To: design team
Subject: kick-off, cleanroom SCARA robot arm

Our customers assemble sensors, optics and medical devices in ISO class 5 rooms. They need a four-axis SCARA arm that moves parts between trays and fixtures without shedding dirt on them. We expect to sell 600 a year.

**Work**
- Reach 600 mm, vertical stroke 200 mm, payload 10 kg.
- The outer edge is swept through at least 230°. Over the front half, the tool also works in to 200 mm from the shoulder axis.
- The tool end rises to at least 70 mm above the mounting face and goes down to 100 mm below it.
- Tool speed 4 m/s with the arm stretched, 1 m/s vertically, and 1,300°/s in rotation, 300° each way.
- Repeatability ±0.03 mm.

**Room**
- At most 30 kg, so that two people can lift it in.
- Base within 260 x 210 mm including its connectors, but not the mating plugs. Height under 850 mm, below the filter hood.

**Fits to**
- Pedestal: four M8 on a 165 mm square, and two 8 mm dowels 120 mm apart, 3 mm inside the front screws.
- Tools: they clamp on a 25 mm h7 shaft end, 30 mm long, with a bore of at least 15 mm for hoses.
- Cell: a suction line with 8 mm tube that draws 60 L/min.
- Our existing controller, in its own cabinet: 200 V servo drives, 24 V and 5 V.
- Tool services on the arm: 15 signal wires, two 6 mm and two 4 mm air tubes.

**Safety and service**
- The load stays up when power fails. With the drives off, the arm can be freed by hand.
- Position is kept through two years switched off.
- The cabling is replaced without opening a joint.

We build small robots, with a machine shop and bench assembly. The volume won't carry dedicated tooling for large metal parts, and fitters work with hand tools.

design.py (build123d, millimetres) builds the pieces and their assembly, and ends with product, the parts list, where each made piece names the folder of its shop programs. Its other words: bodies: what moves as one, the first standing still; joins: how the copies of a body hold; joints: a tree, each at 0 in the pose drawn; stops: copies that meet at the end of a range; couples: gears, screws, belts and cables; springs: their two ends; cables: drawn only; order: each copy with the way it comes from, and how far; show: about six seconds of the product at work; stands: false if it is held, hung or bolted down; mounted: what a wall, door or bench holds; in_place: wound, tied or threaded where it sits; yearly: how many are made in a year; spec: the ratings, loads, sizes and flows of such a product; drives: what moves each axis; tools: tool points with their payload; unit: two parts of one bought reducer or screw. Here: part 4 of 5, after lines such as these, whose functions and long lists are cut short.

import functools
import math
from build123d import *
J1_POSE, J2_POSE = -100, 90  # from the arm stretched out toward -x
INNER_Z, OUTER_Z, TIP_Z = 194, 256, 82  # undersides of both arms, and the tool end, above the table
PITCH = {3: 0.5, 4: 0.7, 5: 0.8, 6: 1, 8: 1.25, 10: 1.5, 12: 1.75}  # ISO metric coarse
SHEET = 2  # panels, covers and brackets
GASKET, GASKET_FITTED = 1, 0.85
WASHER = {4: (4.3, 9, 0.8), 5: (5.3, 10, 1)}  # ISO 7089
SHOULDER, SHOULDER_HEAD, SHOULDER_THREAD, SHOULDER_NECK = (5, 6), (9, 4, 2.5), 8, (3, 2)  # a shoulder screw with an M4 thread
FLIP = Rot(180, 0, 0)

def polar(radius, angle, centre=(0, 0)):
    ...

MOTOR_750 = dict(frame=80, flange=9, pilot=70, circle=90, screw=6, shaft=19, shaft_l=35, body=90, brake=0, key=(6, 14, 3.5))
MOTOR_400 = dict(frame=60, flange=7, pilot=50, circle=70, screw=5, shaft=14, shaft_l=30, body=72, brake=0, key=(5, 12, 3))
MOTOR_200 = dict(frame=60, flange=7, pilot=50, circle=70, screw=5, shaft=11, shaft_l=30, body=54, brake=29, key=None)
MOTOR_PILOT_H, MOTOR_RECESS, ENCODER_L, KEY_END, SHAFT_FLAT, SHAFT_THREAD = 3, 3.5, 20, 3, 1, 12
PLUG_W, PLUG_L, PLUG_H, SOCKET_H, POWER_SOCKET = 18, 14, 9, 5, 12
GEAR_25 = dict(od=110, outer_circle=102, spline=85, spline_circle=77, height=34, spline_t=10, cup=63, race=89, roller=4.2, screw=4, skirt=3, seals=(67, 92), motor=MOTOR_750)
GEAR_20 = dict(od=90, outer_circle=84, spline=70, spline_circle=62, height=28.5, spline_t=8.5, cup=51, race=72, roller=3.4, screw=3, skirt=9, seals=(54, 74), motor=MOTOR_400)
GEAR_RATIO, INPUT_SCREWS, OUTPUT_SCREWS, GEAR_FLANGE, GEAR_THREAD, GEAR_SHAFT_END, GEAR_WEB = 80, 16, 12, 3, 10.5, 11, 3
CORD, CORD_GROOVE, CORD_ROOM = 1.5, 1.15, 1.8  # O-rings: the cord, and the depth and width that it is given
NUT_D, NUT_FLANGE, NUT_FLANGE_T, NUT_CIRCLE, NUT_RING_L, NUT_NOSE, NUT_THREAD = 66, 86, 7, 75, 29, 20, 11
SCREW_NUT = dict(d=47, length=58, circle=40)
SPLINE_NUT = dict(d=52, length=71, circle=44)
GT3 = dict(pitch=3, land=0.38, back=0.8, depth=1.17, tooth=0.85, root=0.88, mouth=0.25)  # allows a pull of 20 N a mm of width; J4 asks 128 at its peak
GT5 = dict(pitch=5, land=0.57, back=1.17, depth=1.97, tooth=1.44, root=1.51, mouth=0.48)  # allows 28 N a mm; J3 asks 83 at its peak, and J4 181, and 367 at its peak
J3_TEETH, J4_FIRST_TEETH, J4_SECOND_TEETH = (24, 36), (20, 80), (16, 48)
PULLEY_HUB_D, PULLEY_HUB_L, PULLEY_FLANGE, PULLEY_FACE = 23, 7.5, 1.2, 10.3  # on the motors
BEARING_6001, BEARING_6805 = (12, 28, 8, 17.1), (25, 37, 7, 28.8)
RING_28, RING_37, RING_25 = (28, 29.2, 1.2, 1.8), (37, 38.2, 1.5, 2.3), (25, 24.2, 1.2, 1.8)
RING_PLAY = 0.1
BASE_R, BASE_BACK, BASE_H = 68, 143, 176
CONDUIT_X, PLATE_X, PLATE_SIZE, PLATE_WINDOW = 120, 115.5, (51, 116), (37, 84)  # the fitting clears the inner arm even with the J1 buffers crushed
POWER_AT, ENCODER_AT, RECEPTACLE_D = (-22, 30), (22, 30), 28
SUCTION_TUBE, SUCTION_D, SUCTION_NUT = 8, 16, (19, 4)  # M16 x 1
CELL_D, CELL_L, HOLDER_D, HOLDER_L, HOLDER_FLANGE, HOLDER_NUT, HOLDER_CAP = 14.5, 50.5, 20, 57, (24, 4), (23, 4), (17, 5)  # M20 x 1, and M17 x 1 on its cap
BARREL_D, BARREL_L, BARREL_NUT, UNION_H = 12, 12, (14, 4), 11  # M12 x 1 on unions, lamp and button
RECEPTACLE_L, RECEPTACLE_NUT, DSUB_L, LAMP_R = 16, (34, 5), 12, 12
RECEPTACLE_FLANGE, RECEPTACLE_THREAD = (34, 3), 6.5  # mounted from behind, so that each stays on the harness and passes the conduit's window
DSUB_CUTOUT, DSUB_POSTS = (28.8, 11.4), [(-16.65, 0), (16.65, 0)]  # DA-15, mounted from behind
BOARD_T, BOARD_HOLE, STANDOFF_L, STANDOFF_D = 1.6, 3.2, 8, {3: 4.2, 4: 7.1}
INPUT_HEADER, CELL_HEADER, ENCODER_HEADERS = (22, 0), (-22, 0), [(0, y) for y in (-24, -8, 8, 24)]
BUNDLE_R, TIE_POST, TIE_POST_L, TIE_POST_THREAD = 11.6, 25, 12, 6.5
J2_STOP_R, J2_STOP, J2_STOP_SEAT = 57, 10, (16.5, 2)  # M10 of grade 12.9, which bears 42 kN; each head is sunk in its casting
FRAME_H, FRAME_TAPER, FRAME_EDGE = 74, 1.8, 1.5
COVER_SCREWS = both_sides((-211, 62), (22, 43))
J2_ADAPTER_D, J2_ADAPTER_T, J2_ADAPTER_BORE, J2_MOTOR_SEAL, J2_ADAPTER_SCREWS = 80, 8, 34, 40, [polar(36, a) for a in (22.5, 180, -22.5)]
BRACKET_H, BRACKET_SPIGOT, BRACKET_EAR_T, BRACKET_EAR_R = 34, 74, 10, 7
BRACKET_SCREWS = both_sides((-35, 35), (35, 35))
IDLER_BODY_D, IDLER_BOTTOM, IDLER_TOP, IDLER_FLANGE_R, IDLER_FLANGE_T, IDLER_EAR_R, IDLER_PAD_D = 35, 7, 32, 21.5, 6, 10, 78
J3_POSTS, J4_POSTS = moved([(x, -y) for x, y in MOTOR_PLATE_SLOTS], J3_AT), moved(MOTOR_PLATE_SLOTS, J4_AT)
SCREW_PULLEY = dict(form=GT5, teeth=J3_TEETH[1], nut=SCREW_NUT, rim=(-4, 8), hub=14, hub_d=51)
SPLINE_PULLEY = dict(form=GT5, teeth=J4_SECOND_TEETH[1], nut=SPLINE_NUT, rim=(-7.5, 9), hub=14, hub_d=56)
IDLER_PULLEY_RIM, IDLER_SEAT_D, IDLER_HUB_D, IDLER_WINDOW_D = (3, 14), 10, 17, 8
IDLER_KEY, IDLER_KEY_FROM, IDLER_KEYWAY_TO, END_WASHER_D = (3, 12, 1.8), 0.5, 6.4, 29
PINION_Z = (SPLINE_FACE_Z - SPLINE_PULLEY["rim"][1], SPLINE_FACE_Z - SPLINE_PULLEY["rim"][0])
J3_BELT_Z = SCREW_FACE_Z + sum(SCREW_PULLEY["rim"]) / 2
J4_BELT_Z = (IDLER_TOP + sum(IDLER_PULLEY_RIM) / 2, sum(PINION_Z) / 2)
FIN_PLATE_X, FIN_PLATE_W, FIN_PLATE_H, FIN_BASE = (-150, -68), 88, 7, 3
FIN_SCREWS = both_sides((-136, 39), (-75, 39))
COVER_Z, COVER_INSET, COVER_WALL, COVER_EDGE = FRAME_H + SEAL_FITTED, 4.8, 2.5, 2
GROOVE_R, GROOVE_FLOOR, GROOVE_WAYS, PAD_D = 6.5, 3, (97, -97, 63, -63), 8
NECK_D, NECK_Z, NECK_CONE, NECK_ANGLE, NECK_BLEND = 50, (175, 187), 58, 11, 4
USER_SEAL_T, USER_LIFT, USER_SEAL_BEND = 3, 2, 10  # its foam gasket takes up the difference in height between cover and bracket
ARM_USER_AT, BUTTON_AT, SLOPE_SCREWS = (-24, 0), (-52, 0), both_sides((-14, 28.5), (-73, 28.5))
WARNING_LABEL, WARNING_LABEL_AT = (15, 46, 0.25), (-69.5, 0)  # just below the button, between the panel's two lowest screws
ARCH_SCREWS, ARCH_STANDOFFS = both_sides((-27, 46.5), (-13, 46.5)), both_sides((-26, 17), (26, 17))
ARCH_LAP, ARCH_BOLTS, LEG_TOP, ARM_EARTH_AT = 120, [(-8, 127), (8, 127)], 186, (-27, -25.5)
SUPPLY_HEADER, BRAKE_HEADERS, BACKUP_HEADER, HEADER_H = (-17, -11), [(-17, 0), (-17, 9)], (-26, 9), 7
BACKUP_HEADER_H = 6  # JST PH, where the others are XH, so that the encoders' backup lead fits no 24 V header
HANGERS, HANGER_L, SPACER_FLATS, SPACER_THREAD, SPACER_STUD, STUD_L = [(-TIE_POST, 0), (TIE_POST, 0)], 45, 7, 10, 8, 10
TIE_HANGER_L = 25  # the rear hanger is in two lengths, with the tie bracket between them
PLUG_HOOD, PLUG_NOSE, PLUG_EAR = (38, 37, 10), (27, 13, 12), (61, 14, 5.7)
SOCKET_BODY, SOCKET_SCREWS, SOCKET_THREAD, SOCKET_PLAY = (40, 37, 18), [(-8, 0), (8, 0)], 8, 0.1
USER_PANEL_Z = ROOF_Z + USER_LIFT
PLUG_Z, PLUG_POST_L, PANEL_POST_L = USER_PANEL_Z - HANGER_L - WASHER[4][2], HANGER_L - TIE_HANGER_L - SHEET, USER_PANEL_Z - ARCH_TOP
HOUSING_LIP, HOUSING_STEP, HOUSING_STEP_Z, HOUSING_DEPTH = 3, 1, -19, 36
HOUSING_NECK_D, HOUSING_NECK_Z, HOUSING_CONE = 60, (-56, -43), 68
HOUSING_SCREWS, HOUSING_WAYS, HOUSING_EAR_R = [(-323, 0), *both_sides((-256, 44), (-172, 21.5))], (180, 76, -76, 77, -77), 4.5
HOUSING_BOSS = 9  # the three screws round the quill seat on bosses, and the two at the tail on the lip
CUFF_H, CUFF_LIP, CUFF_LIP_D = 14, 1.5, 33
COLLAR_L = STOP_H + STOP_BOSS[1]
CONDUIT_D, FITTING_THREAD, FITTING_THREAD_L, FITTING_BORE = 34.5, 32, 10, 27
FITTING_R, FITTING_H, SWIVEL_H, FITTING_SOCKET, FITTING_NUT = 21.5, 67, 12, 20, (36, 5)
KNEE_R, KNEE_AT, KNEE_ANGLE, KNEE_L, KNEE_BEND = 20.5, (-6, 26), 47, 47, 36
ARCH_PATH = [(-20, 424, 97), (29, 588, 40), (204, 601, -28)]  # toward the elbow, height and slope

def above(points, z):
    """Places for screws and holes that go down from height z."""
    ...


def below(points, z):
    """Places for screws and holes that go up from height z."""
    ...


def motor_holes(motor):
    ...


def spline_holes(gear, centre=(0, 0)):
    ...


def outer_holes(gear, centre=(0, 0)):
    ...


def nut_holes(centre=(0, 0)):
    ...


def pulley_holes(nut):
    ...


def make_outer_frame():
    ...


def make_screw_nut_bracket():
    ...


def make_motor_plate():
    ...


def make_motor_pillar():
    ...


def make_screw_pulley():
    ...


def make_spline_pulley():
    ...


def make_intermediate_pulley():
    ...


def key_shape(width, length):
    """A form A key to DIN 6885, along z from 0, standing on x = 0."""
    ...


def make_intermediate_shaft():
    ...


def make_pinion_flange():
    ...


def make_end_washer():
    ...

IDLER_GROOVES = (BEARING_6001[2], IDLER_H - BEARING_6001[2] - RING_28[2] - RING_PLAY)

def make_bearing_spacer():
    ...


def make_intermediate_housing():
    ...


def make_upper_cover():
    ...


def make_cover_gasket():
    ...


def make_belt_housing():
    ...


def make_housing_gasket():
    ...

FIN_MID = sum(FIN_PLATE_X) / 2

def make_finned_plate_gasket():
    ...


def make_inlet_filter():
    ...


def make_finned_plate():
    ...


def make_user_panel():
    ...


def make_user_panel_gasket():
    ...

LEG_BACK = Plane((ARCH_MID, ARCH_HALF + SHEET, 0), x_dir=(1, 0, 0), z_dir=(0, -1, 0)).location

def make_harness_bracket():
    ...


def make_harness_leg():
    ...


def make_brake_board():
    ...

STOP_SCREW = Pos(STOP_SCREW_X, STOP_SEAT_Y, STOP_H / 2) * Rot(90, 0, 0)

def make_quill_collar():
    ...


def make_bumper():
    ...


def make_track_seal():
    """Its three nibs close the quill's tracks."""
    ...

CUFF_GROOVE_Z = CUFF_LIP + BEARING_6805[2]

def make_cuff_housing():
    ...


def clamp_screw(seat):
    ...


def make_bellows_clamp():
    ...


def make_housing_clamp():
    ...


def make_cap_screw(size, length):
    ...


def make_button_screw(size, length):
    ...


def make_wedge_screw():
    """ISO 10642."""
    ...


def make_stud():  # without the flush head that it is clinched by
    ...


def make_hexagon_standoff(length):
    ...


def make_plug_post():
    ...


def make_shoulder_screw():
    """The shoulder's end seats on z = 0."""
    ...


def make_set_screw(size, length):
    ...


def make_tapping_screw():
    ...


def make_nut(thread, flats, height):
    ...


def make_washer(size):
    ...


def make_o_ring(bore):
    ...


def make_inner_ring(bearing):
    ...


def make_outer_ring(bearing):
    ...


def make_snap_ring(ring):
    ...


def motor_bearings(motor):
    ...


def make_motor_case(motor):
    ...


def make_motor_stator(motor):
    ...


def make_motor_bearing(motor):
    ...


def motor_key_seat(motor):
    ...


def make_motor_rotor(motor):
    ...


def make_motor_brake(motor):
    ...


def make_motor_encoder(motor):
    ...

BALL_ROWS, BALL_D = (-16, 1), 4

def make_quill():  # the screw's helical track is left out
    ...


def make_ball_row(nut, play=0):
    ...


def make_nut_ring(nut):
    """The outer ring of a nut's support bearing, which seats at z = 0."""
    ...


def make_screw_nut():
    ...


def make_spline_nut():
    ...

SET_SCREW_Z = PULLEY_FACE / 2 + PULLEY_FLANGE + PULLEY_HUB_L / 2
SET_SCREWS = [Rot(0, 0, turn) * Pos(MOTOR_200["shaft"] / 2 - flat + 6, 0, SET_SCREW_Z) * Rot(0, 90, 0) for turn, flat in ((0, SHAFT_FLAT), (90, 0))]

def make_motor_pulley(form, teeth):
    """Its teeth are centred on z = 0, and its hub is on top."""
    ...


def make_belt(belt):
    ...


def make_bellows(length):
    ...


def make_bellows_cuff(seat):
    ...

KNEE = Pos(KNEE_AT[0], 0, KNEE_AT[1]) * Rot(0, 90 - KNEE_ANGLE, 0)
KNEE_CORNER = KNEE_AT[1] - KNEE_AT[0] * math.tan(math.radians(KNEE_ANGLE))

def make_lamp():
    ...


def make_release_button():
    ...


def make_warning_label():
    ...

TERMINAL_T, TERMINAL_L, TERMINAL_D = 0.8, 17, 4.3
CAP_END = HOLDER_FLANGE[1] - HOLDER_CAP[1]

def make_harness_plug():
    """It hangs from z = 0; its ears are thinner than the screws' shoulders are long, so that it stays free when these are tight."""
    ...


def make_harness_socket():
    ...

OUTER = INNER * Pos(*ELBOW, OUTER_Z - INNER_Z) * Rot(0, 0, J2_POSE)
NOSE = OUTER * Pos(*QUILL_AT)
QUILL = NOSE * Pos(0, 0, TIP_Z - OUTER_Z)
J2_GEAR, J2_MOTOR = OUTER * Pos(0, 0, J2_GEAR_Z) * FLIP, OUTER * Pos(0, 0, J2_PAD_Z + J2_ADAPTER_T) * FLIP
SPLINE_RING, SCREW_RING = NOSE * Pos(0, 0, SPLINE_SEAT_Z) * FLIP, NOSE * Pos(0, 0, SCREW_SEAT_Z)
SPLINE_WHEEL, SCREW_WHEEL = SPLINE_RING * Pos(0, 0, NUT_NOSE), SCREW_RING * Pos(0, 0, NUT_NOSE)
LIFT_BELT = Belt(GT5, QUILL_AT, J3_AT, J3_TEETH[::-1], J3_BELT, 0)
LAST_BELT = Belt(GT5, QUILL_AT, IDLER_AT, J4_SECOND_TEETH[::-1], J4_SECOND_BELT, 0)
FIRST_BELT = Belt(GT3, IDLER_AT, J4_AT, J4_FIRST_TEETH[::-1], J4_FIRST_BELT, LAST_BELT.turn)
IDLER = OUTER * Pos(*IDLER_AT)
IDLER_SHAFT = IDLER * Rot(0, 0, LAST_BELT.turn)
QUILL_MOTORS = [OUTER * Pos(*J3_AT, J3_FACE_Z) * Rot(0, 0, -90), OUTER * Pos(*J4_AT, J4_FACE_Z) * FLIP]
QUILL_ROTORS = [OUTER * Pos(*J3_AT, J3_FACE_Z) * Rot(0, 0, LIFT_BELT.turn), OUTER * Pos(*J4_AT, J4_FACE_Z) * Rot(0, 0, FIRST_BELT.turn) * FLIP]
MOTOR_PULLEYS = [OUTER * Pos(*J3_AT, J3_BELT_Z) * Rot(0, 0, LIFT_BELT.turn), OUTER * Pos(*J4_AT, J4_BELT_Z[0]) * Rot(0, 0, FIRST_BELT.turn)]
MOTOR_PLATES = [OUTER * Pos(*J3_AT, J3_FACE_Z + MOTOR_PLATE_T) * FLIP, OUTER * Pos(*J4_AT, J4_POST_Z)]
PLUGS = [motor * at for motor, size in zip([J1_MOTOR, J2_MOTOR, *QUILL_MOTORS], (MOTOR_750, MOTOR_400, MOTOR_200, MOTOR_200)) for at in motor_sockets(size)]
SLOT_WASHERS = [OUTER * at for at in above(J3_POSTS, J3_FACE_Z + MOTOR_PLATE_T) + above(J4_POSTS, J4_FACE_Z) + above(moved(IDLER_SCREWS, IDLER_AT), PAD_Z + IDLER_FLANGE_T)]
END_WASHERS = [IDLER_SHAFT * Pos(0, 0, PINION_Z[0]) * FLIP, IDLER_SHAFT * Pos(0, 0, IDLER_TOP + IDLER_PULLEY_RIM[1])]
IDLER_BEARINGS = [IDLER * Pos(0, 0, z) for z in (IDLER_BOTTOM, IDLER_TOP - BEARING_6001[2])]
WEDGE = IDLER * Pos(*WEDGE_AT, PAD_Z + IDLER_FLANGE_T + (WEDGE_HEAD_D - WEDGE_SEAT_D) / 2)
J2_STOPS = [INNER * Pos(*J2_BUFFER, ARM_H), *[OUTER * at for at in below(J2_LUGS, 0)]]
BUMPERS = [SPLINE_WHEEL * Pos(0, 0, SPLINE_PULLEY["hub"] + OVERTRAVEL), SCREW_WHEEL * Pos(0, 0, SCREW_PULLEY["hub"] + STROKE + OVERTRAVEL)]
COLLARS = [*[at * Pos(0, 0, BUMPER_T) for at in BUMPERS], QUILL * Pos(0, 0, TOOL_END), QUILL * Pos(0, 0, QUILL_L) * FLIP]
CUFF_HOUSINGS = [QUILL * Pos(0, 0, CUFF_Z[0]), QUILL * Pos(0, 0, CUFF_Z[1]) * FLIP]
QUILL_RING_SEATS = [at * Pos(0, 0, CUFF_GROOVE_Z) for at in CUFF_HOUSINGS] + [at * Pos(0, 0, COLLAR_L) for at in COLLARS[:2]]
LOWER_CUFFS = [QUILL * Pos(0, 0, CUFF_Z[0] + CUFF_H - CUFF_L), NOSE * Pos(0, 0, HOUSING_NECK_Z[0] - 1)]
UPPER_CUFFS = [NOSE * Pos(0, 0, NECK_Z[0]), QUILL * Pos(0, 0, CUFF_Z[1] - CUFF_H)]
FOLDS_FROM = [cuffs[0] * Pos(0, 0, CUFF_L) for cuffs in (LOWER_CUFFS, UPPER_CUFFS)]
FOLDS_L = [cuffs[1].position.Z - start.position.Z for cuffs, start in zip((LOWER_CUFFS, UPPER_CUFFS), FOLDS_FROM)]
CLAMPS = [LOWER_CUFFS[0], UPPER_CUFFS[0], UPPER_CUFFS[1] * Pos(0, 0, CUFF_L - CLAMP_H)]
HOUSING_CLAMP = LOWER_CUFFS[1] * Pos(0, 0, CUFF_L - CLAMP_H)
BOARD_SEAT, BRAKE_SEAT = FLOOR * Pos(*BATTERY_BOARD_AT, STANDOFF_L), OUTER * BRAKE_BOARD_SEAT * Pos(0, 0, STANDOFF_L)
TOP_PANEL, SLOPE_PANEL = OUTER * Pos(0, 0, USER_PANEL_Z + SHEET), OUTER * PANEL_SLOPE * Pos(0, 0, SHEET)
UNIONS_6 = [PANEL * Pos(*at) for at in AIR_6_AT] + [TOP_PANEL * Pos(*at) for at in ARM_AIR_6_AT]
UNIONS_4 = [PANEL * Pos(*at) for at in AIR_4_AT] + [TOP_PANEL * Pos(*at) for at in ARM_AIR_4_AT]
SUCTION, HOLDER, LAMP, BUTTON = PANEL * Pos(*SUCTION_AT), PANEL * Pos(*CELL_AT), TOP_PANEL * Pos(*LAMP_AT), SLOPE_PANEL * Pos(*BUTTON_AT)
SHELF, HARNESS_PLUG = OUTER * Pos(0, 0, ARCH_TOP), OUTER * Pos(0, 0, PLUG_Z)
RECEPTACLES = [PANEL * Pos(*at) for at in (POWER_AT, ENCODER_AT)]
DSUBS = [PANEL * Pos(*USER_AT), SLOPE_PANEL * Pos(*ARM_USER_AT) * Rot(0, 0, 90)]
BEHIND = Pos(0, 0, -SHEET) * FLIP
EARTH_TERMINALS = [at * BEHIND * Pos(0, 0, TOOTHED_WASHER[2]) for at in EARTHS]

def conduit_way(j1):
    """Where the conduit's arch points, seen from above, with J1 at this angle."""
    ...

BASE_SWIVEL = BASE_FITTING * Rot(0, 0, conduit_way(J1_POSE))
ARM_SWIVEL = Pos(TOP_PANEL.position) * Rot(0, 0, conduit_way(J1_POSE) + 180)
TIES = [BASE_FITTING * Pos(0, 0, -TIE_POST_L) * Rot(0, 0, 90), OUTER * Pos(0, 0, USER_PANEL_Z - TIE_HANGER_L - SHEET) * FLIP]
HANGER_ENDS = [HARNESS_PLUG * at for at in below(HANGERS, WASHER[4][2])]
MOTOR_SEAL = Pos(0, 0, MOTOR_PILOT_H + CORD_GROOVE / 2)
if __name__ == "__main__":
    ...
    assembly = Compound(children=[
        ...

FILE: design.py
        J2_MOTOR * MOTOR_SEAL * make_o_ring(J2_MOTOR_SEAL),  # J2 motor O-ring-1
        J2_MOTOR * make_motor_case(MOTOR_400),  # J2 motor case-1
        J2_MOTOR * make_motor_stator(MOTOR_400),  # J2 motor stator-1
        J2_MOTOR * make_motor_rotor(MOTOR_400),  # J2 motor rotor-1
        *[J2_MOTOR * at * make_motor_bearing(MOTOR_400) for at in motor_bearings(MOTOR_400)],  # J2 motor bearing
        J2_MOTOR * make_motor_encoder(MOTOR_400),  # J2 motor encoder-1
        J2_MOTOR * motor_key_seat(MOTOR_400) * key_shape(*MOTOR_400["key"][:2]),  # J2 key-1
        *[J2_MOTOR * at * make_cap_screw(5, 14) for at in below(motor_holes(MOTOR_400), -MOTOR_400["flange"])],  # J2 motor screw
        # Outer arm
        OUTER * make_outer_frame(),  # Outer frame-1
        *[at * Pos(0, 0, -J2_STOP_SEAT[1]) * make_cap_screw(J2_STOP, 16) for at in J2_STOPS[1:]],  # J2 stop screw
        NOSE * Pos(0, 0, FRAME_H) * make_screw_nut_bracket(),  # Screw nut bracket-1
        *[NOSE * at * make_cap_screw(5, 20) for at in above(BRACKET_SCREWS, FRAME_H + BRACKET_EAR_T)],  # Bracket screw
        SPLINE_RING * make_nut_ring(SPLINE_NUT),  # Spline nut ring-1
        *[SPLINE_RING * Pos(0, 0, z) * make_ball_row(SPLINE_NUT) for z in BALL_ROWS],  # Spline nut ball row
        SPLINE_RING * make_spline_nut(),  # Spline nut-1
        SCREW_RING * make_nut_ring(SCREW_NUT),  # Screw nut ring-1
        *[SCREW_RING * Pos(0, 0, z) * make_ball_row(SCREW_NUT) for z in BALL_ROWS],  # Screw nut ball row
        SCREW_RING * make_screw_nut(),  # Screw nut-1
        *[ring * at * make_cap_screw(5, 16) for ring in (SPLINE_RING, SCREW_RING) for at in above(nut_holes(), NUT_FLANGE_T)],  # Nut flange screw
        SPLINE_WHEEL * make_spline_pulley(),  # Spline pulley-1
        *[SPLINE_WHEEL * at * make_cap_screw(4, 16) for at in above(pulley_holes(SPLINE_NUT), SPLINE_PULLEY["rim"][1])],  # Spline pulley screw
        SCREW_WHEEL * make_screw_pulley(),  # Screw pulley-1
        *[SCREW_WHEEL * at * make_cap_screw(4, 16) for at in above(pulley_holes(SCREW_NUT), SCREW_PULLEY["rim"][1])],  # Screw pulley screw
        # J3 and J4 motors and belts
        *[at * make_motor_case(MOTOR_200) for at in QUILL_MOTORS],  # Quill motor case
        *[at * make_motor_stator(MOTOR_200) for at in QUILL_MOTORS],  # Quill motor stator
        *[at * make_motor_rotor(MOTOR_200) for at in QUILL_ROTORS],  # Quill motor rotor
        *[motor * at * make_motor_bearing(MOTOR_200) for motor in QUILL_MOTORS for at in motor_bearings(MOTOR_200)],  # Quill motor bearing
        *[at * make_motor_brake(MOTOR_200) for at in QUILL_MOTORS],  # Quill motor brake
        *[at * make_motor_encoder(MOTOR_200) for at in QUILL_MOTORS],  # Quill motor encoder
        *[at * make_motor_plate() for at in MOTOR_PLATES],  # Motor plate
        *[motor * at * make_cap_screw(5, 12) for motor in QUILL_MOTORS for at in below(motor_holes(MOTOR_200), -MOTOR_200["flange"])],  # Quill motor screw
        MOTOR_PULLEYS[0] * make_motor_pulley(GT5, J3_TEETH[0]),  # J3 motor pulley-1
        MOTOR_PULLEYS[1] * make_motor_pulley(GT3, J4_FIRST_TEETH[0]),  # J4 motor pulley-1
        *[pulley * at * make_set_screw(4, 6) for pulley in MOTOR_PULLEYS for at in SET_SCREWS],  # Pulley set screw
        *[OUTER * at * make_motor_pillar() for at in above(J3_POSTS, FRAME_H)],  # Motor pillar
        *[at * make_washer(5) for at in SLOT_WASHERS],  # Slot washer
        *[at * Pos(0, 0, WASHER[5][2]) * make_cap_screw(5, 60) for at in SLOT_WASHERS[:3]],  # Pillar screw
        *[at * Pos(0, 0, WASHER[5][2]) * make_cap_screw(5, 16) for at in SLOT_WASHERS[3:]],  # Slot screw
        IDLER * Pos(0, 0, IDLER_BOTTOM) * make_intermediate_housing(),  # Intermediate housing-1
        WEDGE * make_wedge_screw(),  # Wedge screw-1
        *[IDLER * Pos(0, 0, IDLER_BOTTOM + z + play) * make_snap_ring(RING_28) for z, play in zip(IDLER_GROOVES, (0, RING_PLAY))],  # Intermediate snap ring
        *[at * make_inner_ring(BEARING_6001) for at in IDLER_BEARINGS],  # Intermediate bearing inner ring
        *[at * make_outer_ring(BEARING_6001) for at in IDLER_BEARINGS],  # Intermediate bearing outer ring
        IDLER_SHAFT * Pos(0, 0, PINION_Z[0]) * make_intermediate_shaft(),  # Intermediate shaft-1
        IDLER_SHAFT * Pos(0, 0, PINION_Z[1]) * make_pinion_flange(),  # Pinion flange-1
        IDLER_SHAFT * Pos(0, 0, IDLER_BOTTOM + BEARING_6001[2]) * make_bearing_spacer(),  # Bearing spacer-1
        IDLER_SHAFT * Pos(IDLER_SEAT_D / 2 - IDLER_KEY[2], 0, IDLER_TOP + IDLER_KEY_FROM) * key_shape(*IDLER_KEY[:2]),  # Intermediate key-1
        IDLER_SHAFT * Pos(0, 0, IDLER_TOP) * make_intermediate_pulley(),  # Intermediate pulley-1
        *[at * make_end_washer() for at in END_WASHERS],  # End washer
        *[at * Pos(0, 0, SHEET) * make_button_screw(4, 10) for at in END_WASHERS],  # End screw
        OUTER * LIFT_BELT.place(J3_BELT_Z) * make_belt(LIFT_BELT),  # J3 belt-1
        OUTER * FIRST_BELT.place(J4_BELT_Z[0]) * make_belt(FIRST_BELT),  # J4 first belt-1
        OUTER * LAST_BELT.place(J4_BELT_Z[1]) * make_belt(LAST_BELT),  # J4 second belt-1
        # Covers and what they carry
        OUTER * make_harness_bracket(),  # Harness bracket-1
        OUTER * make_harness_leg(),  # Harness leg-1
        *[OUTER * LEG_BACK * at * make_cap_screw(4, 10) for at in below(ARCH_BOLTS, 0)],  # Harness leg screw
        *[OUTER * LEG_BACK * at * make_nut(4, 7, 3.2) for at in above(ARCH_BOLTS, 2 * SHEET)],  # Harness leg nut
        *[OUTER * at * make_cap_screw(4, 10) for at in above(ARCH_SCREWS, FRAME_H + SHEET)],  # Harness bracket screw
        *[SHELF * at * make_hexagon_standoff(PANEL_POST_L) for at in above(ARCH_STANDOFFS, 0)],  # Panel standoff
        SHELF * make_harness_socket(),  # Harness socket-1
        *[SHELF * at * make_button_screw(4, 8) for at in below(ARCH_STANDOFFS + SOCKET_SCREWS, -SHEET)],  # Shelf screw
        BRAKE_SEAT * make_brake_board(),  # Brake board-1
        OUTER * Pos(0, 0, -GASKET_FITTED) * make_inlet_filter(),  # Inlet filter-1
        OUTER * Pos(FIN_MID, 0, -GASKET) * make_finned_plate_gasket(),  # Finned plate gasket-1
        OUTER * make_finned_plate(),  # Finned plate-1
        *[OUTER * at * make_cap_screw(3, 8) for at in below(FIN_SCREWS, -FIN_BASE)],  # Finned plate screw
        OUTER * Pos(0, 0, -GASKET) * make_housing_gasket(),  # Housing gasket-1
        OUTER * make_belt_housing(),  # Belt housing-1
        *[OUTER * at * make_cap_screw(3, 8) for at in below(HOUSING_SCREWS[3:], -HOUSING_LIP)],  # Belt housing screw
        *[OUTER * at * make_cap_screw(3, 14) for at in below(HOUSING_SCREWS[:3], -HOUSING_BOSS)],  # Housing boss screw
        OUTER * Pos(0, 0, FRAME_H) * make_cover_gasket(),  # Cover gasket-1
        OUTER * make_upper_cover(),  # Upper cover-1
        *[OUTER * at * make_cap_screw(4, 12) for at in above(COVER_SCREWS, COVER_Z + GROOVE_FLOOR)],  # Upper cover screw
        OUTER * make_user_panel_gasket(),  # User panel gasket-1
        OUTER * Pos(0, 0, USER_LIFT) * make_user_panel(),  # User panel-1
        *[TOP_PANEL * at * make_stud() for at in below(HANGERS, 0)],  # Hanger stud
        HANGER_ENDS[0] * FLIP * make_hexagon_standoff(HANGER_L),  # Plug hanger-1
        TIES[1] * Pos(TIE_POST, 0) * BEHIND * make_hexagon_standoff(TIE_HANGER_L),  # Tie hanger-1
        TIES[1] * Pos(TIE_POST, 0) * make_plug_post(),  # Plug post-1
        *[at * make_washer(4) for at in HANGER_ENDS],  # Harness plug washer
        HARNESS_PLUG * make_harness_plug(),  # Harness plug-1
        *[HARNESS_PLUG * at * make_shoulder_screw() for at in below(HANGERS, 0)],  # Harness plug screw
        *[TOP_PANEL * at * make_button_screw(4, 8) for at in above(ARCH_STANDOFFS, 0)],  # User panel screw
        *[SLOPE_PANEL * at * make_tapping_screw() for at in above(SLOPE_SCREWS, 0)],  # Slope screw
        LAMP * make_lamp(),  # Servo lamp-1
        BUTTON * make_release_button(),  # Brake release button-1
        SLOPE_PANEL * Pos(*WARNING_LABEL_AT) * make_warning_label(),  # Warning label-1
        # Quill and bellows
        QUILL * make_quill(),  # Quill-1
        *[at * make_bumper() for at in BUMPERS],  # Bumper
        *[at * make_quill_collar() for at in COLLARS],  # Quill collar
        *[at * STOP_SCREW * make_cap_screw(4, 12) for at in COLLARS],  # Collar screw
        *[at * make_cuff_housing() for at in CUFF_HOUSINGS],  # Cuff housing
        *[at * Pos(0, 0, CUFF_LIP) * make_inner_ring(BEARING_6805) for at in CUFF_HOUSINGS],  # Cuff bearing inner ring
        *[at * Pos(0, 0, CUFF_LIP) * make_outer_ring(BEARING_6805) for at in CUFF_HOUSINGS],  # Cuff bearing outer ring
        *[at * Pos(0, 0, CUFF_GROOVE_Z) * make_snap_ring(RING_37) for at in CUFF_HOUSINGS],  # Cuff snap ring
        *[at * make_snap_ring(RING_25) for at in QUILL_RING_SEATS],  # Quill snap ring
        *[at * Pos(0, 0, COLLAR_L) * make_track_seal() for at in COLLARS[2:]],  # Track seal
        LOWER_CUFFS[0] * make_bellows_cuff(NECK_D),  # Lower bellows small cuff-1
        FOLDS_FROM[0] * make_bellows(FOLDS_L[0]),  # Lower bellows-1
        LOWER_CUFFS[1] * make_bellows_cuff(HOUSING_NECK_D),  # Lower bellows large cuff-1
        *[at * make_bellows_cuff(NECK_D) for at in UPPER_CUFFS],  # Upper bellows cuff
        FOLDS_FROM[1] * make_bellows(FOLDS_L[1]),  # Upper bellows-1
        *[at * make_bellows_clamp() for at in CLAMPS],  # Bellows clamp
        HOUSING_CLAMP * make_housing_clamp(),  # Housing clamp-1
        *[at * make_cap_screw(4, 14) for at in (*[ring * clamp_screw(NECK_D) for ring in CLAMPS], HOUSING_CLAMP * clamp_screw(HOUSING_NECK_D))],  # Clamp screw
    ])


# ================================================================ harness, but for the conduit
def xyz(vector):
    return [round(v, 3) for v in vector]


def spot(frame, x=0, y=0, z=0):
    return (frame * Pos(x, y, z)).position


def routed(body, corners, d):
    """Points and headings of a lead that runs from corner to corner and rounds each on three diameters or more."""
    corners = [Vector(c) for c in corners]
    ways = [(b - a).normalized() for a, b in zip(corners, corners[1:])]
    points = [(corners[0], ways[0])]
    for here, before, after in zip(corners[1:], ways, ways[1:]):
        reach = 3.2 * d * math.tan(math.radians(before.get_angle(after)) / 2)
        points += [(here - before * reach, before), (here + after * reach, after)]
    return [[body, xyz(at), xyz(way)] for at, way in (*points, (corners[-1], ways[-1]))]


def arch(radius=0, angle=0):
    """The conduit's way from mouth to mouth, or that of a lead which winds loosely round its middle line."""
    mouth = (BASE_SWIVEL.inverse() * ARM_SWIVEL * KNEE * Pos(0, 0, KNEE_L)).position
    line = [(0, FITTING_H, 90), *[(s, z - BASE_H, slope) for s, z, slope in ARCH_PATH], (mouth.X, mouth.Z, -KNEE_ANGLE)]
    frames, last = [BASE_SWIVEL * Pos(s, 0, z) * Rot(0, 90 - slope, 0) for s, z, slope in line], len(line) - 1
    places = [polar(radius * (LOOSE if 0 < k < last else 1), angle + LAY * k / last) for k in range(len(line))]
    return [["base swivel" if k < last - 1 else "arm swivel", xyz(spot(at, *places[k])), xyz(spot(at, z=1) - at.position)] for k, at in enumerate(frames)]


def cable(d, colour, body, *corners):
    return {"d": d, "finish": f"{colour} plastic", "through": routed(body, corners, d)}


def arm(*points):
    return [spot(OUTER, *p) for p in points]


def harness(d, colour, place, in_base, rise_z, turn_z, in_arm):
    """A lead that joins the bundle at rise_z in the base, and leaves it at turn_z in the arm; place is its radius and angle in the base's fitting."""
    (dx, dy), angle = polar(*place), place[1] - conduit_way(J1_POSE)
    u, v = polar(place[0], angle + LAY)
    rise = routed("base", [*in_base, (CONDUIT_X + dx, dy, rise_z), (CONDUIT_X + dx, dy, BASE_H)], d)
    bend = math.tan(math.radians(90 - KNEE_ANGLE) / 2)
    knee = spot(ARM_SWIVEL, u, -v, KNEE_CORNER - u * bend)
    lean = spot(ARM_SWIVEL * KNEE, z=1) - spot(ARM_SWIVEL * KNEE)
    reach = (KNEE_BEND - u) * bend
    through_knee = [["arm swivel", xyz(knee + lean * reach), xyz(-lean)], ["arm swivel", xyz(knee - (0, 0, reach)), [0, 0, -1]]]
    drop = [(knee.X, knee.Y, OUTER_Z + z) for z in (USER_PANEL_Z + SHEET - FITTING_THREAD_L, turn_z)]
    fall = routed("outer arm", [*drop, *in_arm], d)
    return {"d": d, "finish": f"{colour} plastic", "through": rise + arch(place[0], angle) + through_knee + fall}


def out_of(frame, x, y, z, run):
    """Two corners of a lead that leaves a terminal at (x, y, z) along the frame's z."""
    return [spot(frame, x, y, z), spot(frame, x, y, z + run)]


def into_plug(number, side, run, x=0):
    """The last two corners of a lead that enters a motor's plug from one side."""
    return [spot(PLUGS[number], x, side * (PLUG_W / 2 + y), SOCKET_H + PLUG_H / 3) for y in (run, 0)]


def from_power(x, y, run):
    return out_of(RECEPTACLES[0], x, y, -RECEPTACLE_L, -run)


def from_signal(x, y, run):
    return out_of(RECEPTACLES[1], x, y, -RECEPTACLE_L, -run)


def from_socket(y, z, x):
    """Two corners of a lead that leaves one end of the harness socket and runs on to x."""
    return arm((math.copysign(SOCKET_BODY[0] / 2, x), y, z), (x, y, z))


def to_harness_plug(y, z, x):
    """The last two corners of a lead that comes from x into the front of the harness plug."""
    return arm((x, y, z), (-PLUG_HOOD[0] / 2, y, z))


def into_hood(x, y, run):
    """The last two corners of a lead that comes down into the top of the harness plug."""
    return arm((x, y, PLUG_Z + run), (x, y, PLUG_Z))


def from_header(seat, at, run, height=HEADER_H):
    return out_of(seat, *at, BOARD_T + height, run)


def from_earth(number, run):
    return [spot(EARTH_TERMINALS[number], TERMINAL_L + x, 0, TERMINAL_D / 2) for x in (0, run)]


def from_union(union, run):
    return out_of(union, 0, 0, -BARREL_L / 2, -run)


POWER_D, ENCODER_D, RIM = 5.5, 4.5, 8.6  # leads, and the ring that they lie on in both fittings, 1.9 clear of the bore
LAY, LOOSE = 180, 1.15  # between the two ties they lie loose, with half a turn along the conduit, so that its whole length takes the twist of J1 and J2
# Each lead of the rear panel has a loop, so that the panel comes 70 mm off the base; each lead of the harness plug has a bow, so that the plug floats.
CABLES = [
    {"d": CONDUIT_D, "finish": "black plastic", "through": arch()},  # a corrugated tube of one length, round the leads; drawn smooth
    # Motors
    cable(POWER_D, "orange", "base", *from_power(-8, 3, 6), (61, -39, 158), *into_plug(0, -1, 44)),
    harness(POWER_D, "orange", (RIM, 296), [*from_power(-1, -8, 6), (94, -32, 88), (68, -13, 115)], 135, 191.5, into_hood(-3, -8, 2)),
    harness(POWER_D, "orange", (RIM, 258), [*from_power(-6, -5, 7), (94, -41, 88), (76, -43, 130)], 134, 192, into_hood(7, -10, 4)),
    harness(POWER_D, "orange", (RIM, 220), [*from_power(8, -3, 9), (84, -36, 92), (71, -32, 137)], 131, 189.5, into_hood(4, -3, 3)),
    cable(POWER_D, "orange", "outer arm", *from_socket(-9, 148, 37), *arm((40, -27, 109)), *into_plug(2, 1, 17)),
    cable(POWER_D, "orange", "outer arm", *from_socket(-2, 145, -40), *arm((-64, 3, 53)), *into_plug(4, 1, 6)),
    cable(POWER_D, "orange", "outer arm", *from_socket(-6, 150, -31), *into_plug(6, -1, 19)),
    # Encoders, their cell, and the capacitor in the arm
    cable(7, "green", "base", *from_signal(1, -7, 51), (50, 18, 101), *from_header(BOARD_SEAT, INPUT_HEADER, 6)[::-1]),
    cable(ENCODER_D, "green", "base", *from_header(BOARD_SEAT, ENCODER_HEADERS[3], 4), *into_plug(1, 1, 15)),
    harness(ENCODER_D, "green", (RIM, 186), [*from_header(BOARD_SEAT, ENCODER_HEADERS[0], 7), (94, -9, 100)], 146, 190, into_hood(11, 7, 3)),
    harness(ENCODER_D, "green", (RIM, 155), [*from_header(BOARD_SEAT, ENCODER_HEADERS[1], 76), (111, 4, 141)], 149, 190, into_hood(6, 11, 5)),
    harness(ENCODER_D, "green", (RIM, 124), [*from_header(BOARD_SEAT, ENCODER_HEADERS[2], 3), (89, 21, 90)], 145, 191.5, into_hood(-3, 11, 2)),
    cable(ENCODER_D, "green", "outer arm", *from_socket(9, 150, 31), *arm((39, 23, 130)), *into_plug(3, -1, 16)),
    cable(ENCODER_D, "green", "outer arm", *from_socket(10, 148, -36), *arm((-56, 3, 59)), *into_plug(5, 1, 8)),
    cable(ENCODER_D, "green", "outer arm", *from_socket(2, 153, -23), *into_plug(7, -1, 11)),
    *[cable(1.5, colour, "base", *out_of(HOLDER, 0, side, -HOLDER_L, -3), (49, side - 47, side + 75), (43, side - 30, side + 78), *from_header(BOARD_SEAT, (CELL_HEADER[0], 1.25 * side), 4)[::-1])
      for side, colour in ((1, "red"), (-1, "black"))],
    cable(2, "red", "outer arm", *from_socket(6, 153, -23), *from_header(BRAKE_SEAT, BACKUP_HEADER, 6, BACKUP_HEADER_H)[::-1]),
    # Brakes, release button and lamp
    harness(4, "grey", (3.2, 177), [*from_signal(-6, 6, 7), (106, 18, 98), (101, -11, 97)], 148, 192, into_hood(3, 5, 2)),
    cable(3, "grey", "outer arm", *out_of(BUTTON, 0, 0, -BARREL_L - 4, -6), *arm((-42, 5, 161)), *to_harness_plug(7, 160, -26)),
    cable(3, "grey", "outer arm", *out_of(LAMP, 0, 0, -BARREL_L, -23), *to_harness_plug(10, 162, -29)),
    cable(3, "grey", "outer arm", *from_socket(9, 153, -28), *from_header(BRAKE_SEAT, SUPPLY_HEADER, 4)[::-1]),
    cable(3, "grey", "outer arm", *from_header(BRAKE_SEAT, BRAKE_HEADERS[0], 5), *into_plug(6, -1, 5, 4.5)),
    cable(3, "grey", "outer arm", *from_header(BRAKE_SEAT, BRAKE_HEADERS[1], 11), *arm((-52, -6, 57)), *into_plug(4, 1, 14, 4.5)),
    # Earth: rear panel, conduit plate, harness bracket and user panel
    cable(2.5, "yellow", "base", *from_earth(0, 11), (120, -14, 104), *from_power(-10, -2, 16)[::-1]),
    cable(2.5, "yellow", "base", *from_earth(2, 8), (104, -33, 154), (68, -28, 134), *from_power(1, 8, 58)[::-1]),
    harness(2.5, "yellow", (3.4, 262), [*from_power(8, 4, 10), (100, -14, 99), (117, -2, 92)], 146, 192, into_hood(-1, -3, 2)),
    cable(2.5, "yellow", "outer arm", *from_earth(1, 12), *arm((10, ARM_EARTH_AT[1] - 2, 150), (10, -SOCKET_BODY[1] / 2, 152))),
    cable(2.5, "yellow", "outer arm", *from_earth(3, 16), *to_harness_plug(-10, 165, -25)),
    # The user's lead and tubes
    harness(6, "grey", (2.2, 32), [*out_of(DSUBS[0], 0, 0, -DSUB_L, -36), (75, -3, 100), (114, 4, 133)], 144, 180, [*arm((-20, 9, 171), (-61, 12, 176)), *out_of(DSUBS[1], 0, 0, -DSUB_L, -15)[::-1]]),

    harness(6, "blue", (RIM, 336), [*from_union(UNIONS_6[0], 34), (79, -25, 83), (129, -4, 137)], 149, 195.5, [*arm((-7, -6, 174)), *from_union(UNIONS_6[3], 27)[::-1]]),
    harness(6, "blue", (RIM, 88), [*from_union(UNIONS_6[1], 35), (79, 45, 93), (120, 10, 136)], 148, 174, from_union(UNIONS_6[2], 22)[::-1]),
    harness(4, "blue", (RIM, 12), [*from_union(UNIONS_4[0], 51), (88, -3, 87)], 144, 189.5, [*arm((-20, -6, 184)), *from_union(UNIONS_4[3], 16)[::-1]]),
    harness(4, "blue", (RIM, 52), [*from_union(UNIONS_4[1], 51), (86, 6, 85)], 139, 189.5, [*arm((-20, 6, 184)), *from_union(UNIONS_4[2], 16)[::-1]]),
]


# ================================================================ the product
def copies(name, first=1, last=None):
    """copies("Pin") is Pin-1, copies("Pin", 4) Pin-1 to Pin-4, and copies("Pin", 3, 4) Pin-3 and Pin-4."""
    return [f"{name}-{k}" for k in (range(first, last + 1) if last else range(1, first + 1))]


def named(prefix, *parts, number=1):
    return [f"{prefix} {part}-{number}" for part in parts]


def made(name, material, finish, **more):
    return {name: {"folder": name.lower().replace(" ", "_"), "material": material, "finish": finish, **more}}


def standard(size, *names):
    return {name: {"bought": size} for name in names}


def bought(name, sold_as, material, finish, grams, **more):
    return {name: {"bought": sold_as, "material": material, "finish": finish, "grams": grams, **more}}


def thread(male, d, pitch, z0, z1, points=((0, 0),)):
    return [{"male": male, "d": d, "pitch": pitch, "from": xyz((*at, z0)), "to": xyz((*at, z1))} for at in points]


def motor_pieces(prefix, sold_as, motor, grams):
    end = {"threads": thread(False, 5, PITCH[5], motor["shaft_l"], motor["shaft_l"] - SHAFT_THREAD)} if motor["key"] else {}
    return {**bought(f"{prefix} case", sold_as, "aluminium", "black anodised aluminium", grams[0]),
            **bought(f"{prefix} stator", sold_as, "electrical steel and copper", "copper", grams[1]),
            **bought(f"{prefix} rotor", sold_as, "steel", "bright steel", grams[2], **end),
            **bought(f"{prefix} bearing", sold_as, "bearing steel", "bright steel", grams[3]),
            **bought(f"{prefix} encoder", sold_as, "PBT", "dark grey plastic", grams[4]),
            **(bought(f"{prefix} brake", sold_as, "steel", "blackened steel", grams[5]) if motor["brake"] else {})}


def gear_pieces(prefix, sold_as, gear, grams):
    size, top = gear["screw"], gear["height"] - GEAR_FLANGE
    return {**bought(f"{prefix} circular spline", sold_as, "ductile iron", "grey steel", grams[0]),
            **bought(f"{prefix} inner ring", sold_as, "bearing steel", "bright steel", grams[1], threads=thread(False, size, PITCH[size], gear["spline_t"], gear["spline_t"] + GEAR_THREAD, spline_holes(gear))),
            **bought(f"{prefix} crossed rollers", sold_as, "bearing steel", "bright steel", grams[2]),
            **bought(f"{prefix} lip seal", sold_as, "rubber NBR", "black rubber", 3),
            **bought(f"{prefix} outer ring", sold_as, "bearing steel", "blackened steel", grams[3], threads=thread(False, size, PITCH[size], top, top - GEAR_THREAD, outer_holes(gear))),
            **bought(f"{prefix} flexspline", sold_as, "alloy steel", "bright steel", grams[4]),
            **bought(f"{prefix} wave generator", sold_as, "bearing steel", "bright steel", grams[5]),
            **standard(f"ORING {gear['seals'][0]}x{CORD}", f"{prefix} input O-ring"), **standard(f"ORING {gear['seals'][1]}x{CORD}", f"{prefix} output O-ring")}


def belt_piece(name, belt, grams):
    pitch, width = belt.form["pitch"], belt.width
    return bought(name, f"timing belt {pitch}GT, {pitch} mm pitch, {width} wide, endless, {belt.teeth * pitch} long, {belt.teeth} teeth", "rubber", "black rubber", grams, flexible=True)


def hexagon_standoff_piece(name, length, grams):
    ends = thread(False, 4, PITCH[4], 0, SPACER_THREAD) + thread(False, 4, PITCH[4], length, length - SPACER_THREAD)
    return bought(name, f"hexagon standoff M4 x {length}, female-female, {SPACER_FLATS} across flats, brass", "brass", "nickel", grams, threads=ends)


def pulley_piece(name, belt, teeth, grams):
    holes = [{"male": False, "d": 4, "pitch": PITCH[4], "from": xyz((*polar(PULLEY_HUB_D / 2, a), SET_SCREW_Z)), "to": xyz((*polar(MOTOR_200["shaft"] / 2, a), SET_SCREW_Z))} for a in (0, 90)]
    return bought(name, f"timing pulley {belt.form['pitch']}GT, {belt.form['pitch']} mm pitch, {teeth} teeth, {belt.width} mm belt, bore 11", "aluminium 6061", "aluminium", grams, threads=holes)


def put(names, way, travel):
    """A step: these copies come from this way, which is a vector or the z axis of a place."""
    way = spot(way, z=1) - way.position if isinstance(way, Location) else way
    return {"put": [names] if isinstance(names, str) else names, "from": xyz(way), "travel": travel}


def group(name, first, *steps):
    return {"group": name, "steps": [{"put": [first] if isinstance(first, str) else first}, *steps]}


def hinge(name, on, moves, frame, **more):
    return {"name": name, "type": "hinge", "on": on, "moves": moves, "at": xyz(frame.position), "axis": [0, 0, 1], **more}


def pose(j1, j2, j3, j4, seconds):
    """The cuffs keep still while the quill turns, and the conduit turns both swivels."""
    turn = conduit_way(J1_POSE + j1) - conduit_way(J1_POSE)
    return {"move": {"J1": j1, "J2": j2, "J3": j3, "J4": j4, "lower cuff": -j4, "upper cuff": -j4, "base swivel": round(turn, 1), "arm swivel": round(turn - j1 - j2, 1)}, "seconds": seconds}


WHITE, CASTING, ALUMINIUM, STAINLESS = "#f1f1ef paint", "aluminium A356", "aluminium 6061-T6", "stainless steel 304"
SCREW_SPLINE = "ball screw spline 25 x 25, 656 long, hollow, tool end ground to 25 h7, with both nuts in support bearings"
STRAIGHT_FITTING, ELBOW_FITTING = "swivelling conduit fitting M32 x 1.5, straight", "swivelling conduit fitting M32 x 1.5, 45 degrees"
LOWER_BELLOWS, UPPER_BELLOWS = "bellows 94 x 57, 20 folds, cuffs 50 and 60", "bellows 94 x 57, 20 folds, cuffs 50"
HARNESS_POLES = "die-cast shell with two chambers and screen clamps, 12 power pins 250 V 7.5 A with a leading earth, 26 signal pins 60 V 2 A"
CUFF_BEARING = "ball bearing 6805-2RS, 25 x 37 x 7, with a contact seal on each side"
BARREL_THREAD, FITTING_THREADS = thread(True, BARREL_D, 1, 0, -BARREL_L), thread(True, FITTING_THREAD, 1.5, 0, -FITTING_THREAD_L)
TOP, BOTTOM, BACK, FRONT = (0, 0, 1), (0, 0, -1), (1, 0, 0), (-1, 0, 0)
GEAR_PARTS = ("circular spline", "inner ring", "crossed rollers", "lip seal", "outer ring", "flexspline", "wave generator")
MOTOR_PARTS = ("case", "stator", "rotor", "encoder")


def gear_steps(n, face):
    axis = f"J{n}"
    return [group(f"{axis} gear", named(axis, *GEAR_PARTS), put([f"{axis} input O-ring-1", f"Gear pin-{2 * n - 1}"], face * FLIP, 20), put([f"{axis} output O-ring-1", f"Gear pin-{2 * n}"], face, 20)),
            group(f"{axis} motor", named(f"{axis} motor", *MOTOR_PARTS) + copies(f"{axis} motor bearing", 2), put(f"{axis} key-1", face * Rot(0, 90, 0), 50))]


def motor_plugs(axis):
    return [f"Motor plug-{axis}", f"Encoder plug-{axis}"]


def quill_motor_steps(axis, n):
    motor, pulley = QUILL_MOTORS[n - 1], MOTOR_PULLEYS[n - 1]
    return group(f"{axis} motor", named("Quill motor", *MOTOR_PARTS, "brake", number=n) + copies("Quill motor bearing", 2 * n - 1, 2 * n),
                 put(f"Motor plate-{n}", motor, 40), put(copies("Quill motor screw", 4 * n - 3, 4 * n), motor * FLIP, 120), put(f"{axis} motor pulley-1", motor, 40),
                 *[put(f"Pulley set screw-{2 * n - 1 + k}", pulley * at, 70) for k, at in enumerate(SET_SCREWS)],
                 put(motor_plugs(n + 2), PLUGS[2 * n + 2], 40))


def earth_steps(n):
    return [put(name, EARTH_TERMINALS[n - 1], 30) for name in named("Earth", "washer", "terminal", "nut", number=n)]


def collar_steps(n, travel):
    return [put(f"Quill collar-{n}", BOTTOM if n % 2 else TOP, travel), put(f"Collar screw-{n}", COLLARS[n - 1] * STOP_SCREW, 100)]


def cuff_steps(n, way):
    inward = CUFF_HOUSINGS[n - 1]
    return [group(f"cuff {n}", f"Cuff housing-{n}", put(named("Cuff bearing", "inner ring", "outer ring", number=n), inward, 20), put(f"Cuff snap ring-{n}", inward, 20)), put(f"@cuff {n}", way, 70)]


product = {
    "name": "Cleanroom SCARA robot, 600 mm, 10 kg",
    "yearly": 600,
    "pieces": {
        **made("Base", CASTING, WHITE), **made("Inner arm", CASTING, WHITE), **made("Outer frame", CASTING, WHITE),
        **made("Upper cover", "ABS V0", "#f4f4f2 plastic"), **made("Belt housing", "ABS V0", "#22a5ad plastic"),
        **made("Bottom cover", "steel DC01", "zinc steel"), **made("Connector panel", STAINLESS, "stainless steel"),
        **made("Conduit plate", "aluminium 5052-H32", WHITE), **made("Arm cover", "aluminium 5052-H32", WHITE), **made("User panel", "aluminium 5052-H32", WHITE),
        **made("Panel gasket", "rubber EPDM", "black rubber"), **made("Conduit gasket", "rubber EPDM", "black rubber"), **made("Cover gasket", "foam", "grey foam"),
        **made("Bottom gasket", "rubber EPDM", "black rubber"), **made("Housing gasket", "rubber NBR", "black rubber"), **made("Finned plate gasket", "rubber EPDM", "black rubber"),
        **made("User panel gasket", "foam", "grey foam"), **made("Track seal", "rubber NBR", "black rubber"),
        **made("J1 flange", ALUMINIUM, "nickel"), **made("J1 motor adapter", ALUMINIUM, "aluminium"), **made("J2 motor adapter", ALUMINIUM, "aluminium"),
        **made("Tie bracket", "steel DC01", "zinc steel"), **made("Bearing spacer", STAINLESS, "stainless steel"), **made("Bumper", "rubber NBR", "black rubber"),
        **made("Battery board", "FR4", "green"), **made("Brake board", "FR4", "green"),
        **made("Screw nut bracket", ALUMINIUM, "aluminium"), **made("Motor plate", "mild steel S235", "zinc steel"), **made("Motor pillar", ALUMINIUM, "aluminium"),
        **made("Screw pulley", ALUMINIUM, "aluminium"), **made("Spline pulley", ALUMINIUM, "aluminium"), **made("Inlet filter", "foam", "black foam"),
        **made("Intermediate shaft", "steel C45", "blackened steel"), **made("Intermediate housing", ALUMINIUM, "aluminium"),
        **made("Pinion flange", STAINLESS, "stainless steel"), **made("End washer", STAINLESS, "stainless steel"),
        **made("Finned plate", "aluminium 6063-T6", "aluminium"), **made("Harness bracket", "steel DC01", "zinc steel"), **made("Harness leg", "steel DC01", "zinc steel"),
        **made("Quill collar", STAINLESS, "stainless steel"), **made("Cuff housing", ALUMINIUM, "aluminium"),
        **made("Bellows clamp", ALUMINIUM, "nickel"), **made("Housing clamp", ALUMINIUM, "nickel"),
        **motor_pieces("J1 motor", "AC servo motor 750 W, 200 V, 2.39 N m, 3000 rpm rated and 6000 at most, 80 mm flange, with shaft seal and absolute encoder", MOTOR_750, (620, 850, 560, 50, 70)),
        **motor_pieces("J2 motor", "AC servo motor 400 W, 200 V, 1.27 N m, 3000 rpm rated and 6000 at most, 60 mm flange, with shaft seal and absolute encoder", MOTOR_400, (330, 380, 280, 30, 60)),
        **motor_pieces("Quill motor", "AC servo motor 200 W, 200 V, 0.64 N m, 3000 rpm rated and 6000 at most, 60 mm flange, with 24 V brake and absolute encoder", MOTOR_200, (280, 220, 215, 25, 60, 320)),
        **gear_pieces("J1", "strain wave reducer, hat unit 25 with crossed roller bearing and Oldham coupling, 80 to 1, 63 N m", GEAR_25, (165, 370, 30, 620, 115, 170)),
        **gear_pieces("J2", "strain wave reducer, hat unit 20 with crossed roller bearing and Oldham coupling, 80 to 1, 34 N m", GEAR_20, (100, 190, 16, 250, 80, 110)),
        **bought("Quill", SCREW_SPLINE, "bearing steel", "bright steel", 1160),
        **bought("Screw nut", SCREW_SPLINE, "bearing steel", "bright steel", 520, threads=thread(False, 4, PITCH[4], NUT_NOSE, NUT_NOSE - NUT_THREAD, pulley_holes(SCREW_NUT))),
        **bought("Spline nut", SCREW_SPLINE, "bearing steel", "bright steel", 760, threads=thread(False, 4, PITCH[4], NUT_NOSE, NUT_NOSE - NUT_THREAD, pulley_holes(SPLINE_NUT))),
        **bought("Screw nut ring", SCREW_SPLINE, "bearing steel", "grey steel", 440), **bought("Screw nut ball row", SCREW_SPLINE, "bearing steel", "bright steel", 9),
        **bought("Spline nut ring", SCREW_SPLINE, "bearing steel", "grey steel", 350), **bought("Spline nut ball row", SCREW_SPLINE, "bearing steel", "bright steel", 10),
        **pulley_piece("J3 motor pulley", LIFT_BELT, J3_TEETH[0], 39), **pulley_piece("J4 motor pulley", FIRST_BELT, J4_FIRST_TEETH[0], 13),
        **bought("Intermediate pulley", "timing pulley 3GT, 3 mm pitch, 80 teeth, 9 mm belt, bore 10, keyway, with lightening holes", "aluminium 6061", "aluminium", 115),
        **belt_piece("J3 belt", LIFT_BELT, 16), **belt_piece("J4 first belt", FIRST_BELT, 7), **belt_piece("J4 second belt", LAST_BELT, 18),
        # Each bellows is one moulding with its cuffs; they are listed apart because they ride on different bodies
        **bought("Lower bellows", LOWER_BELLOWS, "TPU", "#7c7c7c plastic", 105, flexible=True), **bought("Upper bellows", UPPER_BELLOWS, "TPU", "#dcdcdc plastic", 110, flexible=True),
        **bought("Lower bellows small cuff", LOWER_BELLOWS, "TPU", "#7c7c7c plastic", 2.5, flexible=True), **bought("Lower bellows large cuff", LOWER_BELLOWS, "TPU", "#7c7c7c plastic", 3, flexible=True),
        **bought("Upper bellows cuff", UPPER_BELLOWS, "TPU", "#dcdcdc plastic", 2.5, flexible=True),
        **bought("Straight fitting base", STRAIGHT_FITTING, "PA6", "black plastic", 26, threads=FITTING_THREADS), **bought("Straight fitting sleeve", STRAIGHT_FITTING, "PA6", "black plastic", 38),
        **bought("Elbow fitting base", ELBOW_FITTING, "PA6", "black plastic", 12, threads=FITTING_THREADS), **bought("Elbow fitting knee", ELBOW_FITTING, "PA6", "black plastic", 50),
        **bought("Fitting nut", "lock nut M32 x 1.5", "brass", "nickel", 13, threads=thread(False, FITTING_THREAD, 1.5, 0, FITTING_NUT[1])),
        **bought("Power receptacle", "keyed circular power receptacle M28, rear mount, with screen clamp, 19 pins, 250 V 10 A", "zinc", "nickel", 60, threads=thread(True, RECEPTACLE_D, 1, -SHEET, RECEPTACLE_THREAD)),
        **bought("Encoder receptacle", "keyed circular signal receptacle M28, rear mount, with screen clamp, 17 pins, 60 V 3 A", "zinc", "nickel", 55, threads=thread(True, RECEPTACLE_D, 1, -SHEET, RECEPTACLE_THREAD)),
        **bought("Receptacle nut", "panel nut M28 x 1", "brass", "nickel", 15, threads=thread(False, RECEPTACLE_D, 1, 0, RECEPTACLE_NUT[1])),
        **bought("Large air union", "push-in bulkhead union for 6 mm tube, M12 x 1", "PBT", "#e6e6e6 plastic", 4, threads=BARREL_THREAD),
        **bought("Small air union", "push-in bulkhead union for 4 mm tube, M12 x 1", "PBT", "#e6e6e6 plastic", 4, threads=BARREL_THREAD),
        **bought("Suction union", "push-in bulkhead union for 8 mm tube, M16 x 1", "PBT", "#e6e6e6 plastic", 6, threads=thread(True, SUCTION_D, 1, 0, -BARREL_L)),
        **bought("Suction nut", "panel nut M16 x 1", "brass", "nickel", 3.7, threads=thread(False, SUCTION_D, 1, 0, SUCTION_NUT[1])),
        **bought("Servo lamp", "dome indicator lamp 24 V 20 mA, M12 x 1", "PC", "white plastic", 7, threads=BARREL_THREAD),
        **bought("Brake release button", "panel push button 12 mm, momentary, flush, 24 V 2 A", STAINLESS, "stainless steel", 6, threads=BARREL_THREAD),
        **bought("Warning label", "self-adhesive warning label 46 x 15 x 0.25, printed on its back: Load drops. Support it first.", "PC", "yellow plastic", 0.2),
        **bought("Panel nut", "panel nut M12 x 1", "brass", "nickel", 2, threads=thread(False, BARREL_D, 1, 0, BARREL_NUT[1])),
        **bought("User socket", "D-sub socket DA-15, rear mount, 30 V 1 A", "PBT", "#d8d8d8 plastic", 9, threads=thread(False, 3, PITCH[3], -SHEET, -SHEET - 5, DSUB_POSTS)),
        **bought("Jack post", "D-sub jack post M3", "brass", "nickel", 1, threads=thread(True, 3, PITCH[3], 0, -6)),
        **bought("Motor plug", "keyed servo motor plug, side entry", "PBT", "black plastic", 6),
        **bought("Encoder plug", "keyed servo encoder plug, side entry", "PBT", "black plastic", 6),
        **bought("Harness plug", f"keyed rack-and-panel plug, float mount, with guide pins, {HARNESS_POLES}", "zinc", "nickel", 70),
        **bought("Harness socket", f"keyed rack-and-panel socket, {HARNESS_POLES}", "zinc", "nickel", 60, threads=thread(False, 4, PITCH[4], 0, SOCKET_THREAD, SOCKET_SCREWS)),
        **bought("Harness plug screw", "shoulder screw 5 x 6, M4, 12.9", "alloy steel 12.9", "blackened steel", 3.4, threads=thread(True, 4, PITCH[4], -SHOULDER_NECK[1], -SHOULDER_THREAD)),
        **hexagon_standoff_piece("Panel standoff", PANEL_POST_L, 25), **hexagon_standoff_piece("Plug hanger", HANGER_L, 14), **hexagon_standoff_piece("Tie hanger", TIE_HANGER_L, 7),
        **bought("Plug post", f"male-female hexagon standoff M4 x {PLUG_POST_L} + {SPACER_STUD}, {SPACER_FLATS} across flats, brass", "brass", "nickel", 6.3,
                 threads=thread(True, 4, PITCH[4], 0, -SPACER_STUD) + thread(False, 4, PITCH[4], PLUG_POST_L, PLUG_POST_L - SPACER_THREAD)),
        **bought("Earth washer", "toothed lock washer M4, DIN 6798 A, 4.3 x 8 x 0.5", STAINLESS, "stainless steel", 0.12),
        **bought("Earth terminal", "crimp ring terminal M4, 0.5-1.5 mm2", "copper, tinned", "tin", 0.6),
        **bought("Encoder cell", "lithium thionyl chloride cell ER14505, 3.6 V 2.4 Ah", "steel", "#5a3d8a plastic", 18),
        **bought("Cell holder", "sealed panel holder for one 14505 cell, M20 x 1, with leads", "PBT", "black plastic", 9, threads=thread(True, HOLDER_D, 1, 0, -BARREL_L) + thread(False, HOLDER_CAP[0], 1, HOLDER_FLANGE[1], CAP_END - 1)),
        **bought("Cell holder cap", "screw cap M17 x 1 with contact, for the panel cell holder", "PBT", "black plastic", 4, threads=thread(True, HOLDER_CAP[0], 1, HOLDER_FLANGE[1], CAP_END)),
        **bought("Cell holder nut", "panel nut M20 x 1", "brass", "nickel", 4.8, threads=thread(False, HOLDER_D, 1, 0, HOLDER_NUT[1])),
        **bought("Bolt cap", "counterbore cap for M4 cap screws", "silicone", "#e8e8e6 plastic", 0.1),
        **bought("J1 buffer", "urethane buffer cap 21 x 17.7 x 13.5, 90 Shore A", "polyurethane rubber", "white plastic", 2.1),
        **bought("J2 buffer", "urethane buffer ring 22 x 15.7 x 8, 90 Shore A", "polyurethane rubber", "white plastic", 1.8),
        **bought("Tie post", "self-clinching standoff M4 x 12, blind, steel", "steel", "zinc steel", 3.1, threads=thread(False, 4, PITCH[4], TIE_POST_L, TIE_POST_L - TIE_POST_THREAD)),
        **bought("Cable tie", "cable tie 4.8 x 200, nylon, 220 N", "PA66", "white plastic", 1, flexible=True),
        **bought("J1 key", "round-ended parallel key 6 x 6 x 14", "steel C45", "bright steel", 3.6),
        **bought("J2 key", "round-ended parallel key 5 x 5 x 12", "steel C45", "bright steel", 2.1),
        **bought("Intermediate key", "round-ended parallel key 3 x 3 x 12", "steel C45", "bright steel", 0.8),
        **bought("Intermediate snap ring", "flat snap ring for a 28 bore", "spring steel", "blackened spring steel", 1.4, flexible=True),
        **bought("Cuff snap ring", "flat snap ring for a 37 bore", "spring steel", "blackened spring steel", 2.9, flexible=True),
        **bought("Quill snap ring", "flat snap ring for a 25 shaft", "spring steel", "blackened spring steel", 1.3, flexible=True),
        **standard("BEARING 6001", "Intermediate bearing inner ring", "Intermediate bearing outer ring"),
        **bought("Cuff bearing inner ring", CUFF_BEARING, "bearing steel", "bright steel", 8), **bought("Cuff bearing outer ring", CUFF_BEARING, "bearing steel", "bright steel", 14),
